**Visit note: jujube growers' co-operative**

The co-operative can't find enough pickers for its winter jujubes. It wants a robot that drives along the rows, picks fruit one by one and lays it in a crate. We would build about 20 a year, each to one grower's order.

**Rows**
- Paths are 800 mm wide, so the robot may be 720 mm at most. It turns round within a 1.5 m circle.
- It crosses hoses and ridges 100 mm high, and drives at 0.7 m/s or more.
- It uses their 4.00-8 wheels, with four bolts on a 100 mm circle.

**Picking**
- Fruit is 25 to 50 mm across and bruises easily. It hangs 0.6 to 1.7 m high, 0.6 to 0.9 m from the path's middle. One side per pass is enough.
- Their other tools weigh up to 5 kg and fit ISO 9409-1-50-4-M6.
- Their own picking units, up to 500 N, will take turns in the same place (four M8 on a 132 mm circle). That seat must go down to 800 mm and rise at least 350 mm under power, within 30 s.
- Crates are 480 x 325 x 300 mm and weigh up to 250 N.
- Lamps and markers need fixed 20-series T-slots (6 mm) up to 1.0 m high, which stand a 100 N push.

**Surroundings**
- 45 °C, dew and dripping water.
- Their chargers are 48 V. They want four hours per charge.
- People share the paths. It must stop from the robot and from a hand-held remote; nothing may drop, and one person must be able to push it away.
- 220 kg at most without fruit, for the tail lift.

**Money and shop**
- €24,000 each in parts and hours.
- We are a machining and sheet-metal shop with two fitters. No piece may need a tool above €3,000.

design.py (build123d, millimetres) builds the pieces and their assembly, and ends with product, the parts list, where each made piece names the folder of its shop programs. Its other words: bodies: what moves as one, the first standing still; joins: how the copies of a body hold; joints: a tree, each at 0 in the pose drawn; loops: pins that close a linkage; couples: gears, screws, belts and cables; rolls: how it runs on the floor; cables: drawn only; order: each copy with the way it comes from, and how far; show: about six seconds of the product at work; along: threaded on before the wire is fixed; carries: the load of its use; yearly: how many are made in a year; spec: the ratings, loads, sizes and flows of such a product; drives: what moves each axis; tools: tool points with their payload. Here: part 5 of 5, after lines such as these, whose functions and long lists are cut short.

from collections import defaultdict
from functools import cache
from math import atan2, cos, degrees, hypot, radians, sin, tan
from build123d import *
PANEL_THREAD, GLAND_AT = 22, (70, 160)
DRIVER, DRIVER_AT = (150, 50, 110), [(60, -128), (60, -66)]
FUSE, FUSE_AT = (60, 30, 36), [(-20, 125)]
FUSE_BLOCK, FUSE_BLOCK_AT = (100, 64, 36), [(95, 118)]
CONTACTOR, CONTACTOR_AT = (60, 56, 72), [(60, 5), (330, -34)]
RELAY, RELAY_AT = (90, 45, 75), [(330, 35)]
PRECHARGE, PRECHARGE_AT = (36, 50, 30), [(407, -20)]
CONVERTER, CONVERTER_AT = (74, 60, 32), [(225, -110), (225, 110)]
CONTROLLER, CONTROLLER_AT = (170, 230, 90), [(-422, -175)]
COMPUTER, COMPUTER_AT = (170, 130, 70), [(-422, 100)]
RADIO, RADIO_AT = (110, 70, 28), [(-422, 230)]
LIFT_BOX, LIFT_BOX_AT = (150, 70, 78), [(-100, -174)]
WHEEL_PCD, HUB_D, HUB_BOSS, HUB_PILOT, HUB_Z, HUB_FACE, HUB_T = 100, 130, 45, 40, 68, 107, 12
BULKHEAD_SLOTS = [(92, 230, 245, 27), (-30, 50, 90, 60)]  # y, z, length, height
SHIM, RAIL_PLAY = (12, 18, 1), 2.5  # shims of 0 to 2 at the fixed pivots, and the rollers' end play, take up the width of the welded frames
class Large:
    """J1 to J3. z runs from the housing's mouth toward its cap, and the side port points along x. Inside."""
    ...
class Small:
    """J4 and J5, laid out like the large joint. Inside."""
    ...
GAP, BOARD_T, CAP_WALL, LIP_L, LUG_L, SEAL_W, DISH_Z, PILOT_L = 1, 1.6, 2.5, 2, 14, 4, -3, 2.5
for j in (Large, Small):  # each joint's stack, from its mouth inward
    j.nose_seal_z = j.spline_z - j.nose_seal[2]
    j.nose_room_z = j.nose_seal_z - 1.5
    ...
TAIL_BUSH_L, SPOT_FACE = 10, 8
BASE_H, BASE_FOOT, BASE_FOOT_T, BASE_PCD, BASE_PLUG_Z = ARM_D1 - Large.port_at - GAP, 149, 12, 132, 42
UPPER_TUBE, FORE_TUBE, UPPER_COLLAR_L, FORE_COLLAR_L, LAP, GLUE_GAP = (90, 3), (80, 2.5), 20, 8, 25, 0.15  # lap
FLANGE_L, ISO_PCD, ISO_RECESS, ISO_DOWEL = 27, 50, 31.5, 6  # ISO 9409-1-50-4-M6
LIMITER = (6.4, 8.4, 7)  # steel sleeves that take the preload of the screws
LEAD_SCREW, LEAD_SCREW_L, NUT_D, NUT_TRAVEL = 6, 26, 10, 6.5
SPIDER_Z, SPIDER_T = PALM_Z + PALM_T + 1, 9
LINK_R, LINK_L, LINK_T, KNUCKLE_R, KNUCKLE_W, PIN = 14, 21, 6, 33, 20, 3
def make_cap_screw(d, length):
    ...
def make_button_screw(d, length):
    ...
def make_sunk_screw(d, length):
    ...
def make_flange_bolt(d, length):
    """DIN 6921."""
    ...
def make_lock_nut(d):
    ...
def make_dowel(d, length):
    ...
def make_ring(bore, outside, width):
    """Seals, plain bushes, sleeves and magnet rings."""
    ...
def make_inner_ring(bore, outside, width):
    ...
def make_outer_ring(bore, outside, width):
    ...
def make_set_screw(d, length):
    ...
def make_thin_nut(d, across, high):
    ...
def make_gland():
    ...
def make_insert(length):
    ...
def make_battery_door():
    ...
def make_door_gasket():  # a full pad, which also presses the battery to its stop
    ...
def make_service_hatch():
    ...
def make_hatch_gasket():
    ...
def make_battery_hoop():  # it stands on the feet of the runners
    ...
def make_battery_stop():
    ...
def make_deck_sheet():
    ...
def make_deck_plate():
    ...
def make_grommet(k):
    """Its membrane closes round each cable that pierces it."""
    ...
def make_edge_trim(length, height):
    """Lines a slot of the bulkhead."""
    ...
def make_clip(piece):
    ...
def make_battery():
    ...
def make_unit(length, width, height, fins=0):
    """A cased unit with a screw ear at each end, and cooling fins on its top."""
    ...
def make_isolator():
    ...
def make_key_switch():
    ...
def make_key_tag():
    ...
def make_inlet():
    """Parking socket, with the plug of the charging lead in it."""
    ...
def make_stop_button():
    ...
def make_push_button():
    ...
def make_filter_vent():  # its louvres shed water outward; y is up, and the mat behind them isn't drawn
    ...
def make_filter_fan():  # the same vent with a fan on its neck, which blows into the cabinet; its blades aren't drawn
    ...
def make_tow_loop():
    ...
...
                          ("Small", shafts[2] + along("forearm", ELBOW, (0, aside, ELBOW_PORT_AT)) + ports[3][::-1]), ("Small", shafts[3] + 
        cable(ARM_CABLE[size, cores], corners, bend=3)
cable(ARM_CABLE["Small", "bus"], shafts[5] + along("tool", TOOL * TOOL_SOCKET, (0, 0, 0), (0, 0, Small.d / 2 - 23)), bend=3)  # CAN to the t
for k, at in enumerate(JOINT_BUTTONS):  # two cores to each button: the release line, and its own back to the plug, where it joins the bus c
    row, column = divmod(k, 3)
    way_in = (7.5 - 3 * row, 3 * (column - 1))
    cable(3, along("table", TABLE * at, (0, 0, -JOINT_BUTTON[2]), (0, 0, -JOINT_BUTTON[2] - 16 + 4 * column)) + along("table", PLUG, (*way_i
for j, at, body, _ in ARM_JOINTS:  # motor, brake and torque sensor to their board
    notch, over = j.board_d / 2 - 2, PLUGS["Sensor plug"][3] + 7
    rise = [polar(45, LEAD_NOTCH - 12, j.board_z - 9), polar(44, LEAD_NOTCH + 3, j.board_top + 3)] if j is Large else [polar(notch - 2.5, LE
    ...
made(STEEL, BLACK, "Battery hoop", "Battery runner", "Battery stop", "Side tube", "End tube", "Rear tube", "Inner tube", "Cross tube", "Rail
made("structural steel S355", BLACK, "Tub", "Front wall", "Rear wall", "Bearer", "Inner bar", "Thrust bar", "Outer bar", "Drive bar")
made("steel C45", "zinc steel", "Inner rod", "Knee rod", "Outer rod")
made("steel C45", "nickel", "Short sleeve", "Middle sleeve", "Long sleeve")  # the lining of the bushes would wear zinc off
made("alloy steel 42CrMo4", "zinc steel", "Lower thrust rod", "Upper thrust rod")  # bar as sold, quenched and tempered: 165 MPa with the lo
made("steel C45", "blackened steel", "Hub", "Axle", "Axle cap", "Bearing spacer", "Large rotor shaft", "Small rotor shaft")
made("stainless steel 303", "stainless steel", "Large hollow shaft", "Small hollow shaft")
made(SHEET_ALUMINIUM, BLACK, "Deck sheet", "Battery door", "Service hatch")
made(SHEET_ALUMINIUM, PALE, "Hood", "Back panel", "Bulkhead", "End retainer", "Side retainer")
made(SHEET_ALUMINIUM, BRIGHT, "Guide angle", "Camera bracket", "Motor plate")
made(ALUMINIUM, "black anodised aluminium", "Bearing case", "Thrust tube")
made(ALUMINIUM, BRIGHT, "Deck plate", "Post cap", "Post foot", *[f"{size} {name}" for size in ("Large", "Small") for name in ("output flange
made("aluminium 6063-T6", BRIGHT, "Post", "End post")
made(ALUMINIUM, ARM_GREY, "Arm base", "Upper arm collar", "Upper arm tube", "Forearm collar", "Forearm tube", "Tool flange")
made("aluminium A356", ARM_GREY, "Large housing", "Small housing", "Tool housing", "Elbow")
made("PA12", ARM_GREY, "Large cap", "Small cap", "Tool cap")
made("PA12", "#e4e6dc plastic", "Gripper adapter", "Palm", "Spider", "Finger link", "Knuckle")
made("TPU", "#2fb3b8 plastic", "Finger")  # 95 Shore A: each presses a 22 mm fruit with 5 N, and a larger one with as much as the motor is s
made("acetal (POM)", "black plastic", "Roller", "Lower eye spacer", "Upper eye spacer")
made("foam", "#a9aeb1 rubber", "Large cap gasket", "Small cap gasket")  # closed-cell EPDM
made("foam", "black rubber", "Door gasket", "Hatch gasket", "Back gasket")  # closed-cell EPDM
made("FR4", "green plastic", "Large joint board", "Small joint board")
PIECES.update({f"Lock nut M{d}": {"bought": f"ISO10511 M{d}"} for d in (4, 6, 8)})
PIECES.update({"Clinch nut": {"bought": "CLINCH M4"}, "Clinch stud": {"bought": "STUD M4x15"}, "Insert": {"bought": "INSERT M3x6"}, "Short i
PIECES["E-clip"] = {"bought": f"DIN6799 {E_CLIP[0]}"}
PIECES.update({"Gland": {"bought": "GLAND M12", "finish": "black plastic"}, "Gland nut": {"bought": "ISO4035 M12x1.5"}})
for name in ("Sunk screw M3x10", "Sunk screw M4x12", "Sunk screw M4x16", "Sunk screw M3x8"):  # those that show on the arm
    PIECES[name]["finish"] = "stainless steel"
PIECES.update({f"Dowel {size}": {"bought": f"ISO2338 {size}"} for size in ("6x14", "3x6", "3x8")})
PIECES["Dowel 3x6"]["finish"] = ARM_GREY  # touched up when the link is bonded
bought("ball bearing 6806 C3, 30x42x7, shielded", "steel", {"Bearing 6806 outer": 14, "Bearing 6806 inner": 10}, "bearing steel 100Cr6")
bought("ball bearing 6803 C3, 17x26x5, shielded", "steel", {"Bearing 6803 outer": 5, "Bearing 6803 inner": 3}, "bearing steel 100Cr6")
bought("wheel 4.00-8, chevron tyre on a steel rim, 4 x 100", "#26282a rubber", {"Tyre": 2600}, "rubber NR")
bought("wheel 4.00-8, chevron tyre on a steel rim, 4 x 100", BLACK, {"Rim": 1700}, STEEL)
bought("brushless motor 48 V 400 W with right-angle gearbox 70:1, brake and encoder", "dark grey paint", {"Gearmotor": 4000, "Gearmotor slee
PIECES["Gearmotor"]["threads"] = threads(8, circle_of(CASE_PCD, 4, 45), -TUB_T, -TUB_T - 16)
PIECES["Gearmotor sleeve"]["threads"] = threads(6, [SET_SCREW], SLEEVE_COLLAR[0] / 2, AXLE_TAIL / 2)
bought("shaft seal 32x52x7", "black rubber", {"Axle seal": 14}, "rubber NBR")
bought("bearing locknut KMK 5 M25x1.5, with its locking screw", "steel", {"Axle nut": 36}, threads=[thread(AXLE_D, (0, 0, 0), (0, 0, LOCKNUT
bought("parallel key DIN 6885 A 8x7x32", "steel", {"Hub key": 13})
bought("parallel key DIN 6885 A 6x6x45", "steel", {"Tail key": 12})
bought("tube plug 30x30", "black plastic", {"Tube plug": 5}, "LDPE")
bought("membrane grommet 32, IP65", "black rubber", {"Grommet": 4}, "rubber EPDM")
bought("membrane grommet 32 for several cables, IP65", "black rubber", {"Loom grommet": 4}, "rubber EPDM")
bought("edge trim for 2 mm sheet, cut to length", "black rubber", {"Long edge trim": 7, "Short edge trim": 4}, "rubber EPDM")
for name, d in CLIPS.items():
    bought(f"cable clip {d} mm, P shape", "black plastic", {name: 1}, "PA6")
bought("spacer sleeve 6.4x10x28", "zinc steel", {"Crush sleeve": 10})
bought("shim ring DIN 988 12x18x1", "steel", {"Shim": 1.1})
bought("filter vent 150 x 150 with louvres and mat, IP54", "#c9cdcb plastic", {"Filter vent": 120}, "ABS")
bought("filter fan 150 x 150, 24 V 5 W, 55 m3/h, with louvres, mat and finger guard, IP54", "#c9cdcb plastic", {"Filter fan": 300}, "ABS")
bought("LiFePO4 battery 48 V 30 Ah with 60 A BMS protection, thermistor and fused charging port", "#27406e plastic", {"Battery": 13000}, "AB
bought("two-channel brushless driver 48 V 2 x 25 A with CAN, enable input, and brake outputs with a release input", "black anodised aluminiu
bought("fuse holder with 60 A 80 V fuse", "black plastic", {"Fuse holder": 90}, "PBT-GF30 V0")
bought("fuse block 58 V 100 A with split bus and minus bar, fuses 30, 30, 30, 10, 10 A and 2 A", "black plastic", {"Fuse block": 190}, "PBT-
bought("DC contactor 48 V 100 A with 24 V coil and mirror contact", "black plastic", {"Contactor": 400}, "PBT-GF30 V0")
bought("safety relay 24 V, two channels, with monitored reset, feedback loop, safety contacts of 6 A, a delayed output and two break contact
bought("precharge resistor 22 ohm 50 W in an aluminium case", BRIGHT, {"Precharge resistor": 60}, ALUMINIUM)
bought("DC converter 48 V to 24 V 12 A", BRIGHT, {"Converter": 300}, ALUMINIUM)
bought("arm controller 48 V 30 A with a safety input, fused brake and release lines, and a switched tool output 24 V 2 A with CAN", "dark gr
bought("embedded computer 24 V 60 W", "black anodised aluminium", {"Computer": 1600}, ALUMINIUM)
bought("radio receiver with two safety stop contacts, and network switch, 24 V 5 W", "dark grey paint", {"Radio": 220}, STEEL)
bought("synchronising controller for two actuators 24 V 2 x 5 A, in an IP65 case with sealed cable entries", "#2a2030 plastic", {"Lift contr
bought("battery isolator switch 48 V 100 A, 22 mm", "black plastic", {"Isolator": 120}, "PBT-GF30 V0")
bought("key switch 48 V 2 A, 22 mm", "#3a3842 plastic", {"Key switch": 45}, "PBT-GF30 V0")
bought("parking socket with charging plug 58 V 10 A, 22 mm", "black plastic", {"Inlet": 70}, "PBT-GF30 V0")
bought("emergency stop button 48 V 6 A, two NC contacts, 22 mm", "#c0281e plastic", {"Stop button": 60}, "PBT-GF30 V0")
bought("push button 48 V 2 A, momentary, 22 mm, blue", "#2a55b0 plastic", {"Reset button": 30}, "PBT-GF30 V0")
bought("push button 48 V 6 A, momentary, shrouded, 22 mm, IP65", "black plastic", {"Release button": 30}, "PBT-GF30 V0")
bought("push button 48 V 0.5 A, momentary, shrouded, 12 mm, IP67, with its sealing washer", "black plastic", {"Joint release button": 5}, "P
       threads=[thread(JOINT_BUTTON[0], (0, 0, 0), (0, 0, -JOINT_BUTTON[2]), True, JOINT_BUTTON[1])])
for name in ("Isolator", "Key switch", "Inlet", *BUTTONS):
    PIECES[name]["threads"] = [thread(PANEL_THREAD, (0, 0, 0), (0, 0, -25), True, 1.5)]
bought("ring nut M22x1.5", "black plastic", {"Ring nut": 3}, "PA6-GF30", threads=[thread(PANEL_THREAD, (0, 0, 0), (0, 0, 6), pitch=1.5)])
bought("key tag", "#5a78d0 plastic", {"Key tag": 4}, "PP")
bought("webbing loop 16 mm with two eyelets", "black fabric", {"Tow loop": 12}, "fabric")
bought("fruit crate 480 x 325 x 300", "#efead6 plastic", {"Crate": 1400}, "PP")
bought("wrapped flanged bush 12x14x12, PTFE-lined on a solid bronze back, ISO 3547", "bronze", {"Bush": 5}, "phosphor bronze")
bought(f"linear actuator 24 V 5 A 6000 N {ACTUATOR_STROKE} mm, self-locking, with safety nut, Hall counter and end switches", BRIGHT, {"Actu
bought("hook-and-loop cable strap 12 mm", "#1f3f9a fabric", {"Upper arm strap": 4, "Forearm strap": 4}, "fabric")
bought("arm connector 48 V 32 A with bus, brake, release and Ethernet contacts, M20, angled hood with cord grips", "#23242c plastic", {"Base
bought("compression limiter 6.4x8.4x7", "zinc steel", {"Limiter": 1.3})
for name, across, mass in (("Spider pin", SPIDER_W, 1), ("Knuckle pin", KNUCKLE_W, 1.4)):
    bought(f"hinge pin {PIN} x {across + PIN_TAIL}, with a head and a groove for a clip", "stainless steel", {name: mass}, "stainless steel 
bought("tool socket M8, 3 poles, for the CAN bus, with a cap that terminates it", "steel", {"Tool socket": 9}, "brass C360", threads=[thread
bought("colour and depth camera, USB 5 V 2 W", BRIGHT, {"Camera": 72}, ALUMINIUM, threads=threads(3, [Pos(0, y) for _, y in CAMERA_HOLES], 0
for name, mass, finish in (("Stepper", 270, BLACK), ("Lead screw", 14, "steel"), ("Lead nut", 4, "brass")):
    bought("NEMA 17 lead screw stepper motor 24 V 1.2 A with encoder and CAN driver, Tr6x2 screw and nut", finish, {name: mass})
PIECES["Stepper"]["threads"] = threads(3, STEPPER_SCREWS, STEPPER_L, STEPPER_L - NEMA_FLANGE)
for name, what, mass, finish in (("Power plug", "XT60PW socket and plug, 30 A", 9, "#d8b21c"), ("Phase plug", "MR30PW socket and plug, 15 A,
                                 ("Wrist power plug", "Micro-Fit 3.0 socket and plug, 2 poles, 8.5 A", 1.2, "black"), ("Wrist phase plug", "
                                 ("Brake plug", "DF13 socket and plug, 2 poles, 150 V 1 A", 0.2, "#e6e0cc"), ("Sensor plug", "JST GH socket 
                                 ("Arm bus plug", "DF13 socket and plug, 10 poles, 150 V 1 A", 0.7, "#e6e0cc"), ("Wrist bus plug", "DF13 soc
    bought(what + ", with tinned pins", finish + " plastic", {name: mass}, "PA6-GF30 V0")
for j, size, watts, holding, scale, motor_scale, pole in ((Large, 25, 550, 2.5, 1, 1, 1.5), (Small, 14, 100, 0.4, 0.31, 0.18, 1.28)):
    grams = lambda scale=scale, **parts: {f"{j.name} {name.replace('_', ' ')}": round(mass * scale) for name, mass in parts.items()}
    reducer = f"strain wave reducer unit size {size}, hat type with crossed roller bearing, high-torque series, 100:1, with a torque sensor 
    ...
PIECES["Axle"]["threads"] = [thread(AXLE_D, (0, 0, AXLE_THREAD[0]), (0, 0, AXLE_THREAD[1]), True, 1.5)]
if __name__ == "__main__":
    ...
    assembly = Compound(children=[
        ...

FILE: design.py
        *[at * make_battery_hoop() for at in PLACES["Battery hoop"]],  # Battery hoop
        *[at * make_battery_stop() for at in PLACES["Battery stop"]],  # Battery stop
        *[at * make_unit(*RELAY) for at in PLACES["Safety relay"]],  # Safety relay
        *[at * make_unit(*PRECHARGE, 3) for at in PLACES["Precharge resistor"]],  # Precharge resistor
        *[at * make_unit(*DRIVER, 3) for at in PLACES["Wheel driver"]],  # Wheel driver
        *[at * make_unit(*CONVERTER, 5) for at in PLACES["Converter"]],  # Converter
        *[at * make_unit(*CONTACTOR) for at in PLACES["Contactor"]],  # Contactor
        *[at * make_unit(*FUSE) for at in PLACES["Fuse holder"]],  # Fuse holder
        *[at * make_unit(*FUSE_BLOCK) for at in PLACES["Fuse block"]],  # Fuse block
        *[at * make_lock_nut(4) for at in PLACES["Lock nut M4"]],  # Lock nut M4
        *[at * make_hatch_gasket() for at in PLACES["Hatch gasket"]],  # Hatch gasket
        *[at * make_service_hatch() for at in PLACES["Service hatch"]],  # Service hatch
        *[at * make_button_screw(4, 12) for at in PLACES["Button screw M4x12"]],  # Button screw M4x12
        *[at * make_battery() for at in PLACES["Battery"]],  # Battery
        *[at * make_door_gasket() for at in PLACES["Door gasket"]],  # Door gasket
        *[at * make_battery_door() for at in PLACES["Battery door"]],  # Battery door
        *[at * make_isolator() for at in PLACES["Isolator"]],  # Isolator
        *[at * make_key_switch() for at in PLACES["Key switch"]],  # Key switch
        *[at * make_inlet() for at in PLACES["Inlet"]],  # Inlet
        *[at * make_gland() for at in PLACES["Gland"]],  # Gland
        *[at * make_thin_nut(PANEL_THREAD, 28, 6) for at in PLACES["Ring nut"]],  # Ring nut
        *[at * make_thin_nut(12, 18, 6) for at in PLACES["Gland nut"]],  # Gland nut
        *[at * make_tow_loop() for at in PLACES["Tow loop"]],  # Tow loop
        *[at * make_button_screw(4, 8) for at in PLACES["Button screw M4x8"]],  # Button screw M4x8
        *[at * make_key_tag() for at in PLACES["Key tag"]],  # Key tag
        *[at * make_deck_sheet() for at in PLACES["Deck sheet"]],  # Deck sheet
        *[at * make_deck_plate() for at in PLACES["Deck plate"]],  # Deck plate
        *[at * make_sunk_screw(6, 75) for at in PLACES["Sunk screw M6x75"]],  # Sunk screw M6x75
        *[at * make_lock_nut(6) for at in PLACES["Lock nut M6"]],  # Lock nut M6
        *[at * make_grommet(0) for at in PLACES["Loom grommet"]],  # Loom grommet
        *[at * make_grommet(1) for at in PLACES["Grommet"]],  # Grommet
        *[at * make_unit(*CONTROLLER) for at in PLACES["Arm controller"]],  # Arm controller
        *[at * make_unit(*COMPUTER, 11) for at in PLACES["Computer"]],  # Computer
        *[at * make_unit(*RADIO) for at in PLACES["Radio"]],  # Radio
        *[at * make_unit(*LIFT_BOX) for at in PLACES["Lift controller"]],  # Lift controller
        *[at * make_bulkhead() for at in PLACES["Bulkhead"]],  # Bulkhead
        *[at * make_edge_trim(*BULKHEAD_SLOTS[0][2:]) for at in PLACES["Long edge trim"]],  # Long edge trim
        *[at * make_edge_trim(*BULKHEAD_SLOTS[1][2:]) for at in PLACES["Short edge trim"]],  # Short edge trim
        *[at * make_button_screw(4, 6) for at in PLACES["Button screw M4x6"]],  # Button screw M4x6
        *[at * make_clip("Loom clip") for at in PLACES["Loom clip"]],  # Loom clip
        *[at * make_clip("Lead clip") for at in PLACES["Lead clip"]],  # Lead clip
        *[at * make_clip("Thin clip") for at in PLACES["Thin clip"]],  # Thin clip
        *[at * make_hood() for at in PLACES["Hood"]],  # Hood
        *[at * make_back_panel() for at in PLACES["Back panel"]],  # Back panel
        *[at * make_back_gasket() for at in PLACES["Back gasket"]],  # Back gasket
        *[at * make_cap_screw(4, 10) for at in PLACES["Cap screw M4x10"]],  # Cap screw M4x10
        *[at * make_filter_fan() for at in PLACES["Filter fan"]],  # Filter fan
        *[at * make_filter_vent() for at in PLACES["Filter vent"]],  # Filter vent
        *[at * make_button_screw(4, 20) for at in PLACES["Button screw M4x20"]],  # Button screw M4x20
        *[at * make_stop_button() for at in PLACES["Stop button"]],  # Stop button
        *[at * make_push_button() for at in PLACES["Reset button"]],  # Reset button
        *[at * make_push_button() for at in PLACES["Release button"]],  # Release button
        *[at * make_end_retainer() for at in PLACES["End retainer"]],  # End retainer
        *[at * make_side_retainer() for at in PLACES["Side retainer"]],  # Side retainer
        *[at * make_cap_screw(4, 8) for at in PLACES["Cap screw M4x8"]],  # Cap screw M4x8
        *[at * make_crate() for at in PLACES["Crate"]],  # Crate
        *[at * make_post_foot() for at in PLACES["Post foot"]],  # Post foot
        *[at * make_post_cap() for at in PLACES["Post cap"]],  # Post cap
        *[at * make_post() for at in PLACES["Post"]],  # Post
        *[at * make_end_post() for at in PLACES["End post"]],  # End post
        *[at * make_sunk_screw(6, 25) for at in PLACES["Sunk screw M6x25"]],  # Sunk screw M6x25
        *[at * make_cap_screw(6, 25) for at in PLACES["Cap screw M6x25"]],  # Cap screw M6x25
        *[at * make_rail() for at in PLACES["Rail"]],  # Rail
        *[at * make_pivot_boss() for at in PLACES["Pivot boss"]],  # Pivot boss
        *[at * make_bush() for at in PLACES["Bush"]],  # Bush
        *[at * make_lift_foot() for at in PLACES["Lift foot"]],  # Lift foot
        *[at * make_end_bar() for at in PLACES["End bar"]],  # End bar
        *[at * make_button_screw(8, 20) for at in PLACES["Button screw M8x20"]],  # Button screw M8x20
        *[at * make_bearer() for at in PLACES["Bearer"]],  # Bearer
        *[at * make_table() for at in PLACES["Table"]],  # Table
        *[at * make_guide_angle() for at in PLACES["Guide angle"]],  # Guide angle
        *[at * make_outer_bar() for at in PLACES["Outer bar"]],  # Outer bar
        *[at * make_thrust_bar() for at in PLACES["Thrust bar"]],  # Thrust bar
        *[at * make_drive_bar() for at in PLACES["Drive bar"]],  # Drive bar
        *[at * make_inner_bar() for at in PLACES["Inner bar"]],  # Inner bar
        *[at * make_outer_rod() for at in PLACES["Outer rod"]],  # Outer rod
        *[at * make_knee_rod() for at in PLACES["Knee rod"]],  # Knee rod
        *[at * make_inner_rod() for at in PLACES["Inner rod"]],  # Inner rod
        *[at * make_lower_thrust_rod() for at in PLACES["Lower thrust rod"]],  # Lower thrust rod
        *[at * make_upper_thrust_rod() for at in PLACES["Upper thrust rod"]],  # Upper thrust rod
        *[at * make_lower_eye_spacer() for at in PLACES["Lower eye spacer"]],  # Lower eye spacer
        *[at * make_upper_eye_spacer() for at in PLACES["Upper eye spacer"]],  # Upper eye spacer
        *[at * make_thrust_tube() for at in PLACES["Thrust tube"]],  # Thrust tube
        *[at * make_flange_bolt(8, 16) for at in PLACES["Flange bolt M8x16"]],  # Flange bolt M8x16
        *[at * make_short_sleeve() for at in PLACES["Short sleeve"]],  # Short sleeve
        *[at * make_flange_bolt(8, 35) for at in PLACES["Flange bolt M8x35"]],  # Flange bolt M8x35
        *[at * make_lock_nut(8) for at in PLACES["Lock nut M8"]],  # Lock nut M8
        *[at * make_middle_sleeve() for at in PLACES["Middle sleeve"]],  # Middle sleeve
        *[at * make_flange_bolt(8, 50) for at in PLACES["Flange bolt M8x50"]],  # Flange bolt M8x50
        *[at * make_long_sleeve() for at in PLACES["Long sleeve"]],  # Long sleeve
        *[at * make_flange_bolt(8, 55) for at in PLACES["Flange bolt M8x55"]],  # Flange bolt M8x55
        *[at * make_flange_bolt(8, 60) for at in PLACES["Flange bolt M8x60"]],  # Flange bolt M8x60
        *[at * make_ring(*SHIM) for at in PLACES["Shim"]],  # Shim
        *[at * make_roller() for at in PLACES["Roller"]],  # Roller
        *[at * make_actuator() for at in PLACES["Actuator"]],  # Actuator
        *[at * make_actuator_rod() for at in PLACES["Actuator rod"]],  # Actuator rod
        *[at * make_arm_base() for at in PLACES["Arm base"]],  # Arm base
        *[at * make_dowel(6, 14) for at in PLACES["Dowel 6x14"]],  # Dowel 6x14
        *[at * make_base_plug() for at in PLACES["Base plug"]],  # Base plug
        *[at * make_joint_button() for at in PLACES["Joint release button"]],  # Joint release button
        *[at * make_large_housing() for at in PLACES["Large housing"]],  # Large housing
        *[at * make_large_cap() for at in PLACES["Large cap"]],  # Large cap
        *[at * make_large_cap_gasket() for at in PLACES["Large cap gasket"]],  # Large cap gasket
        *[at * make_large_motor_housing() for at in PLACES["Large motor housing"]],  # Large motor housing
        *[at * make_stator(Large) for at in PLACES["Large stator"]],  # Large stator
        *[at * make_brake(Large) for at in PLACES["Large brake"]],  # Large brake
        *[at * make_flexspline(Large) for at in PLACES["Large flexspline"]],  # Large flexspline
        *[at * make_output_outer_ring(Large) for at in PLACES["Large output outer ring"]],  # Large output outer ring
        *[at * make_large_rotor_shaft() for at in PLACES["Large rotor shaft"]],  # Large rotor shaft
        *[at * make_wave_generator(Large) for at in PLACES["Large wave generator"]],  # Large wave generator
        *[at * make_brake_hub(Large) for at in PLACES["Large brake hub"]],  # Large brake hub
        *[at * make_brake_disc(Large) for at in PLACES["Large brake disc"]],  # Large brake disc
        *[at * make_motor_encoder(Large) for at in PLACES["Large motor encoder"]],  # Large motor encoder
        *[at * make_large_rear_plate() for at in PLACES["Large rear plate"]],  # Large rear plate
        *[at * make_magnet_ring(Large) for at in PLACES["Large magnet ring"]],  # Large magnet ring
        *[at * make_ring(Large.hollow_d + 0.04, Large.shaft_bore, TAIL_BUSH_L) for at in PLACES["Large tail bush"]],  # Large tail bush
        *[at * make_circular_spline(Large) for at in PLACES["Large circular spline"]],  # Large circular spline
        *[at * make_output_inner_ring(Large) for at in PLACES["Large output inner ring"]],  # Large output inner ring
        *[at * make_torque_sensor(Large) for at in PLACES["Large torque sensor"]],  # Large torque sensor
        *[at * make_large_output_flange() for at in PLACES["Large output flange"]],  # Large output flange
        *[at * make_large_hollow_shaft() for at in PLACES["Large hollow shaft"]],  # Large hollow shaft
        *[at * make_output_encoder(Large) for at in PLACES["Large output encoder"]],  # Large output encoder
        *[at * make_ring(Large.seal_seat, Large.bore, SEAL_W) for at in PLACES["Large seal"]],  # Large seal
        *[at * make_ring(*Large.rotor_seal) for at in PLACES["Large rotor seal"]],  # Large rotor seal
        *[at * make_ring(*Large.nose_seal) for at in PLACES["Large nose seal"]],  # Large nose seal
        *[at * make_large_joint_board() for at in PLACES["Large joint board"]],  # Large joint board
        *[at * make_plug("Power plug") for at in PLACES["Power plug"]],  # Power plug
        *[at * make_plug("Phase plug") for at in PLACES["Phase plug"]],  # Phase plug
        *[at * make_plug("Brake plug") for at in PLACES["Brake plug"]],  # Brake plug
        *[at * make_plug("Sensor plug") for at in PLACES["Sensor plug"]],  # Sensor plug
        *[at * make_plug("Arm bus plug") for at in PLACES["Arm bus plug"]],  # Arm bus plug
        *[at * make_plug("Wrist feed plug") for at in PLACES["Wrist feed plug"]],  # Wrist feed plug
        *[at * make_outer_ring(*Large.ball) for at in PLACES["Bearing 6806 outer"]],  # Bearing 6806 outer
        *[at * make_inner_ring(*Large.ball) for at in PLACES["Bearing 6806 inner"]],  # Bearing 6806 inner
        *[at * make_board_post(Large) for at in PLACES["Large board post"]],  # Large board post
        *[at * make_dowel(3, 8) for at in PLACES["Dowel 3x8"]],  # Dowel 3x8
        *[at * make_cap_screw(3, 16) for at in PLACES["Cap screw M3x16"]],  # Cap screw M3x16
        *[at * make_cap_screw(4, 40) for at in PLACES["Cap screw M4x40"]],  # Cap screw M4x40
        *[at * make_cap_screw(4, 35) for at in PLACES["Cap screw M4x35"]],  # Cap screw M4x35
        *[at * make_set_screw(2.5, 3) for at in PLACES["Set screw M2.5x3"]],  # Set screw M2.5x3
        *[at * make_button_screw(3, 6) for at in PLACES["Button screw M3x6"]],  # Button screw M3x6
        *[at * make_cap_screw(3, 20) for at in PLACES["Sealing screw M3x20"]],  # Sealing screw M3x20
        *[at * make_small_housing() for at in PLACES["Small housing"]],  # Small housing
        *[at * make_small_cap() for at in PLACES["Small cap"]],  # Small cap
        *[at * make_small_cap_gasket() for at in PLACES["Small cap gasket"]],  # Small cap gasket
        *[at * make_small_motor_housing() for at in PLACES["Small motor housing"]],  # Small motor housing
        *[at * make_stator(Small) for at in PLACES["Small stator"]],  # Small stator
        *[at * make_brake(Small) for at in PLACES["Small brake"]],  # Small brake
        *[at * make_flexspline(Small) for at in PLACES["Small flexspline"]],  # Small flexspline
        *[at * make_output_outer_ring(Small) for at in PLACES["Small output outer ring"]],  # Small output outer ring
        *[at * make_small_rotor_shaft() for at in PLACES["Small rotor shaft"]],  # Small rotor shaft
        *[at * make_wave_generator(Small) for at in PLACES["Small wave generator"]],  # Small wave generator
        *[at * make_brake_hub(Small) for at in PLACES["Small brake hub"]],  # Small brake hub
        *[at * make_brake_disc(Small) for at in PLACES["Small brake disc"]],  # Small brake disc
        *[at * make_motor_encoder(Small) for at in PLACES["Small motor encoder"]],  # Small motor encoder
        *[at * make_small_rear_plate() for at in PLACES["Small rear plate"]],  # Small rear plate
        *[at * make_magnet_ring(Small) for at in PLACES["Small magnet ring"]],  # Small magnet ring
        *[at * make_ring(Small.hollow_d + 0.04, Small.shaft_bore, TAIL_BUSH_L) for at in PLACES["Small tail bush"]],  # Small tail bush
        *[at * make_circular_spline(Small) for at in PLACES["Small circular spline"]],  # Small circular spline
        *[at * make_output_inner_ring(Small) for at in PLACES["Small output inner ring"]],  # Small output inner ring

        *[at * make_torque_sensor(Small) for at in PLACES["Small torque sensor"]],  # Small torque sensor
        *[at * make_small_output_flange() for at in PLACES["Small output flange"]],  # Small output flange
        *[at * make_small_hollow_shaft() for at in PLACES["Small hollow shaft"]],  # Small hollow shaft
        *[at * make_output_encoder(Small) for at in PLACES["Small output encoder"]],  # Small output encoder
        *[at * make_ring(Small.seal_seat, Small.bore, SEAL_W) for at in PLACES["Small seal"]],  # Small seal
        *[at * make_ring(*Small.rotor_seal) for at in PLACES["Small rotor seal"]],  # Small rotor seal
        *[at * make_ring(*Small.nose_seal) for at in PLACES["Small nose seal"]],  # Small nose seal
        *[at * make_small_joint_board() for at in PLACES["Small joint board"]],  # Small joint board
        *[at * make_plug("Wrist power plug") for at in PLACES["Wrist power plug"]],  # Wrist power plug
        *[at * make_plug("Wrist phase plug") for at in PLACES["Wrist phase plug"]],  # Wrist phase plug
        *[at * make_plug("Wrist bus plug") for at in PLACES["Wrist bus plug"]],  # Wrist bus plug
        *[at * make_outer_ring(*Small.ball) for at in PLACES["Bearing 6803 outer"]],  # Bearing 6803 outer
        *[at * make_inner_ring(*Small.ball) for at in PLACES["Bearing 6803 inner"]],  # Bearing 6803 inner
        *[at * make_board_post(Small) for at in PLACES["Small board post"]],  # Small board post
        *[at * make_cap_screw(2.5, 12) for at in PLACES["Cap screw M2.5x12"]],  # Cap screw M2.5x12
        *[at * make_cap_screw(3, 30) for at in PLACES["Cap screw M3x30"]],  # Cap screw M3x30
        *[at * make_cap_screw(2.5, 10) for at in PLACES["Cap screw M2.5x10"]],  # Cap screw M2.5x10
        *[at * make_button_screw(2.5, 6) for at in PLACES["Button screw M2.5x6"]],  # Button screw M2.5x6
        *[at * make_cap_screw(3, 30) for at in PLACES["Sealing screw M3x30"]],  # Sealing screw M3x30
        *[at * make_tool_housing() for at in PLACES["Tool housing"]],  # Tool housing
        *[at * make_tool_cap() for at in PLACES["Tool cap"]],  # Tool cap
        *[at * make_cap_screw(3, 16) for at in PLACES["Sealing screw M3x16"]],  # Sealing screw M3x16
        *[at * make_upper_arm_tube() for at in PLACES["Upper arm tube"]],  # Upper arm tube
        *[at * make_upper_arm_collar() for at in PLACES["Upper arm collar"]],  # Upper arm collar
        *[at * make_dowel(3, 6) for at in PLACES["Dowel 3x6"]],  # Dowel 3x6
        *[at * make_sunk_screw(3, 8) for at in PLACES["Sunk screw M3x8"]],  # Sunk screw M3x8
        *[at * make_forearm_tube() for at in PLACES["Forearm tube"]],  # Forearm tube
        *[at * make_forearm_collar() for at in PLACES["Forearm collar"]],  # Forearm collar
        *[at * make_elbow() for at in PLACES["Elbow"]],  # Elbow
        *[at * make_strap(UPPER_TUBE[0]) for at in PLACES["Upper arm strap"]],  # Upper arm strap
        *[at * make_strap(FORE_TUBE[0]) for at in PLACES["Forearm strap"]],  # Forearm strap
        *[at * make_tool_flange() for at in PLACES["Tool flange"]],  # Tool flange
        *[at * make_tool_socket() for at in PLACES["Tool socket"]],  # Tool socket
        *[at * make_sunk_screw(4, 12) for at in PLACES["Sunk screw M4x12"]],  # Sunk screw M4x12
        *[at * make_sunk_screw(3, 10) for at in PLACES["Sunk screw M3x10"]],  # Sunk screw M3x10
        *[at * make_sunk_screw(4, 16) for at in PLACES["Sunk screw M4x16"]],  # Sunk screw M4x16
        *[at * make_camera_bracket() for at in PLACES["Camera bracket"]],  # Camera bracket
        *[at * make_gripper_adapter() for at in PLACES["Gripper adapter"]],  # Gripper adapter
        *[at * make_palm() for at in PLACES["Palm"]],  # Palm
        *[at * make_camera() for at in PLACES["Camera"]],  # Camera
        *[at * make_cap_screw(3, 6) for at in PLACES["Cap screw M3x6"]],  # Cap screw M3x6
        *[at * make_ring(*LIMITER) for at in PLACES["Limiter"]],  # Limiter
        *[at * make_insert(6) for at in PLACES["Insert"]],  # Insert
        *[at * make_stepper() for at in PLACES["Stepper"]],  # Stepper
        *[at * make_lead_screw() for at in PLACES["Lead screw"]],  # Lead screw
        *[at * make_motor_plate() for at in PLACES["Motor plate"]],  # Motor plate
        *[at * make_sunk_screw(3, 40) for at in PLACES["Sunk screw M3x40"]],  # Sunk screw M3x40
        *[at * make_cap_screw(3, 8) for at in PLACES["Cap screw M3x8"]],  # Cap screw M3x8
        *[at * make_spider() for at in PLACES["Spider"]],  # Spider
        *[at * make_ring(LEAD_SCREW + 0.1, NUT_D, SPIDER_T) for at in PLACES["Lead nut"]],  # Lead nut
        *[at * make_finger_link() for at in PLACES["Finger link"]],  # Finger link
        *[at * make_knuckle() for at in PLACES["Knuckle"]],  # Knuckle
        *[at * make_finger() for at in PLACES["Finger"]],  # Finger
        *[at * make_pivot_pin(SPIDER_W) for at in PLACES["Spider pin"]],  # Spider pin
        *[at * make_pivot_pin(KNUCKLE_W) for at in PLACES["Knuckle pin"]],  # Knuckle pin
        *[at * make_e_clip() for at in PLACES["E-clip"]],  # E-clip
        *[at * make_insert(4) for at in PLACES["Short insert"]],  # Short insert
        *[at * make_button_screw(3, 20) for at in PLACES["Button screw M3x20"]],  # Button screw M3x20
    ])

product = {
    "name": "Greenhouse jujube picking robot",
    "yearly": 20,
    "pieces": PIECES,
    "bodies": dict(BODIES),
    "joins": JOINS,
    "joints": JOINTS,
    "loops": LOOPS,
    "couples": COUPLES,
    "drives": DRIVES,
    "tools": [{"on": tool_flange[0], "at": point(TOOL), "payload_kg": 5}],
    "rolls": {"along": [1, 0, 0], "wheels": [[f"{name} wheel", f"Tyre-{k + 1}"] for k, name in enumerate(("rear right", "rear left", "front right", "front left"))]},
    # Rails. 48 V, 60 A: battery, main fuse, isolator, two contactors in series. Ahead of them, the fuse block feeds the converter for computer, radio and
    # safety relay (10 A); behind them, each wheel driver (30 A), the arm controller (30 A) and the lift's converter (10 A).
    # 24 V, 12 A: one converter for computer, cabinet fan, radio and safety relay, one for the lift controller (2 x 5 A).
    # Stop. Both contacts of the stop button, in series with those of the operator's radio stop, and the key switch go to the safety relay. It drops both contactors,
    # the wheel drivers' enable and the arm controller's safety input: wheels, lift, arm and gripper lose their supply, all brakes fall in, the computer stays on.
    # It closes again only at the reset button, and only if both mirror contacts show open: the first contactor at once, the second after 1 s, when the
    # resistor across it has charged the drives' capacitors (2.5 A at most).
    # Brakes. The arm's six coils (48 V, 0.56 A in all) hang on a brake line of their own, from the permanent bus (2 A) through two safety contacts of the relay in
    # series and a 1 A fuse. The same line enables each board's gate drivers. The stop cuts it, whatever a board's controller or transistor does, and no coil can be
    # fed from the bridges' supply, which a falling joint charges.
    # Release. The relay's break contacts make two release lines live only while the robot is stopped: 24 V for the wheels, 48 V (1 A fuse) for the arm. The button on the cabinet opens
    # the wheel brakes alone, so that the robot is pushed with its arm held. Each joint has its own button on the arm's base, where the other hand can carry the arm, and its own core.
    # That core opens the one brake through a diode and a transistor of its own, and wakes the board's controller, which shorts the windings: let go, J2 sinks at
    # 10 degrees a second at most. A diode keeps it off the bridge's supply.
    # Each wheel motor, with brake and encoder, has one cable to its driver (16 A at its peak torque), and each actuator one to the lift controller.
    # The power cores carry 48 V from board to board: 30 A on 2.5 mm2 as far as J3, whose board feeds the wrist's 0.75 mm2 through an 8 A fuse and a socket of their own.
    # The bus cores are CAN with its ground, the brake line, and the release cores. A board takes the first of these, and each cable moves the others up by one pin.
    # A large motor takes 12 A, and 18 A at its peak; a small one 2.1 and 4.2 A. The controller holds their sum to 30 A, and the wrist's to 8. The tool socket has CAN only.
    # A joint's board makes 12 V, 5 V and 3.3 V, drives its motor, switches its brake, and reads the torque sensor, both encoder rings and its own temperature.
    # The outside loom takes USB from the computer to the camera, and the arm controller's switched 24 V, 1.2 A and CAN to the stepper.
    "cables": CABLES,
    "order": ORDER + MAIN,
    "show": [
        {"move": {"roll": 300}, "seconds": 1},
        {"move": {"right lift": 25, "left lift": 25, "J1": 70, "J2": 45, "J3": -65, "J4": 20, "J5": 25, "grip": NUT_TRAVEL}, "seconds": 1.5},
        {"move": {"grip": 2.5}, "seconds": 0.5},
        {"move": {"J6": 175}, "seconds": 1},
        {"move": {"right lift": -30, "left lift": -30, "J1": -30, "J2": 50, "J3": -60, "J4": -55, "J5": 0, "J6": 0}, "seconds": 1.7},
        {"move": {"grip": NUT_TRAVEL}, "seconds": 0.5},
    ],
    "carries": [{"on": table, "newtons": 500}, {"on": crate, "newtons": 250}],
    "spec": {
        "grams": 160000,
        "volts": 48,
        "mates": [[tool_flange[0], f"PCD {ISO_PCD}"], [arm_base[0], f"PCD {BASE_PCD}"], ["Hub-1", f"PCD {WHEEL_PCD}"]],
    },
}
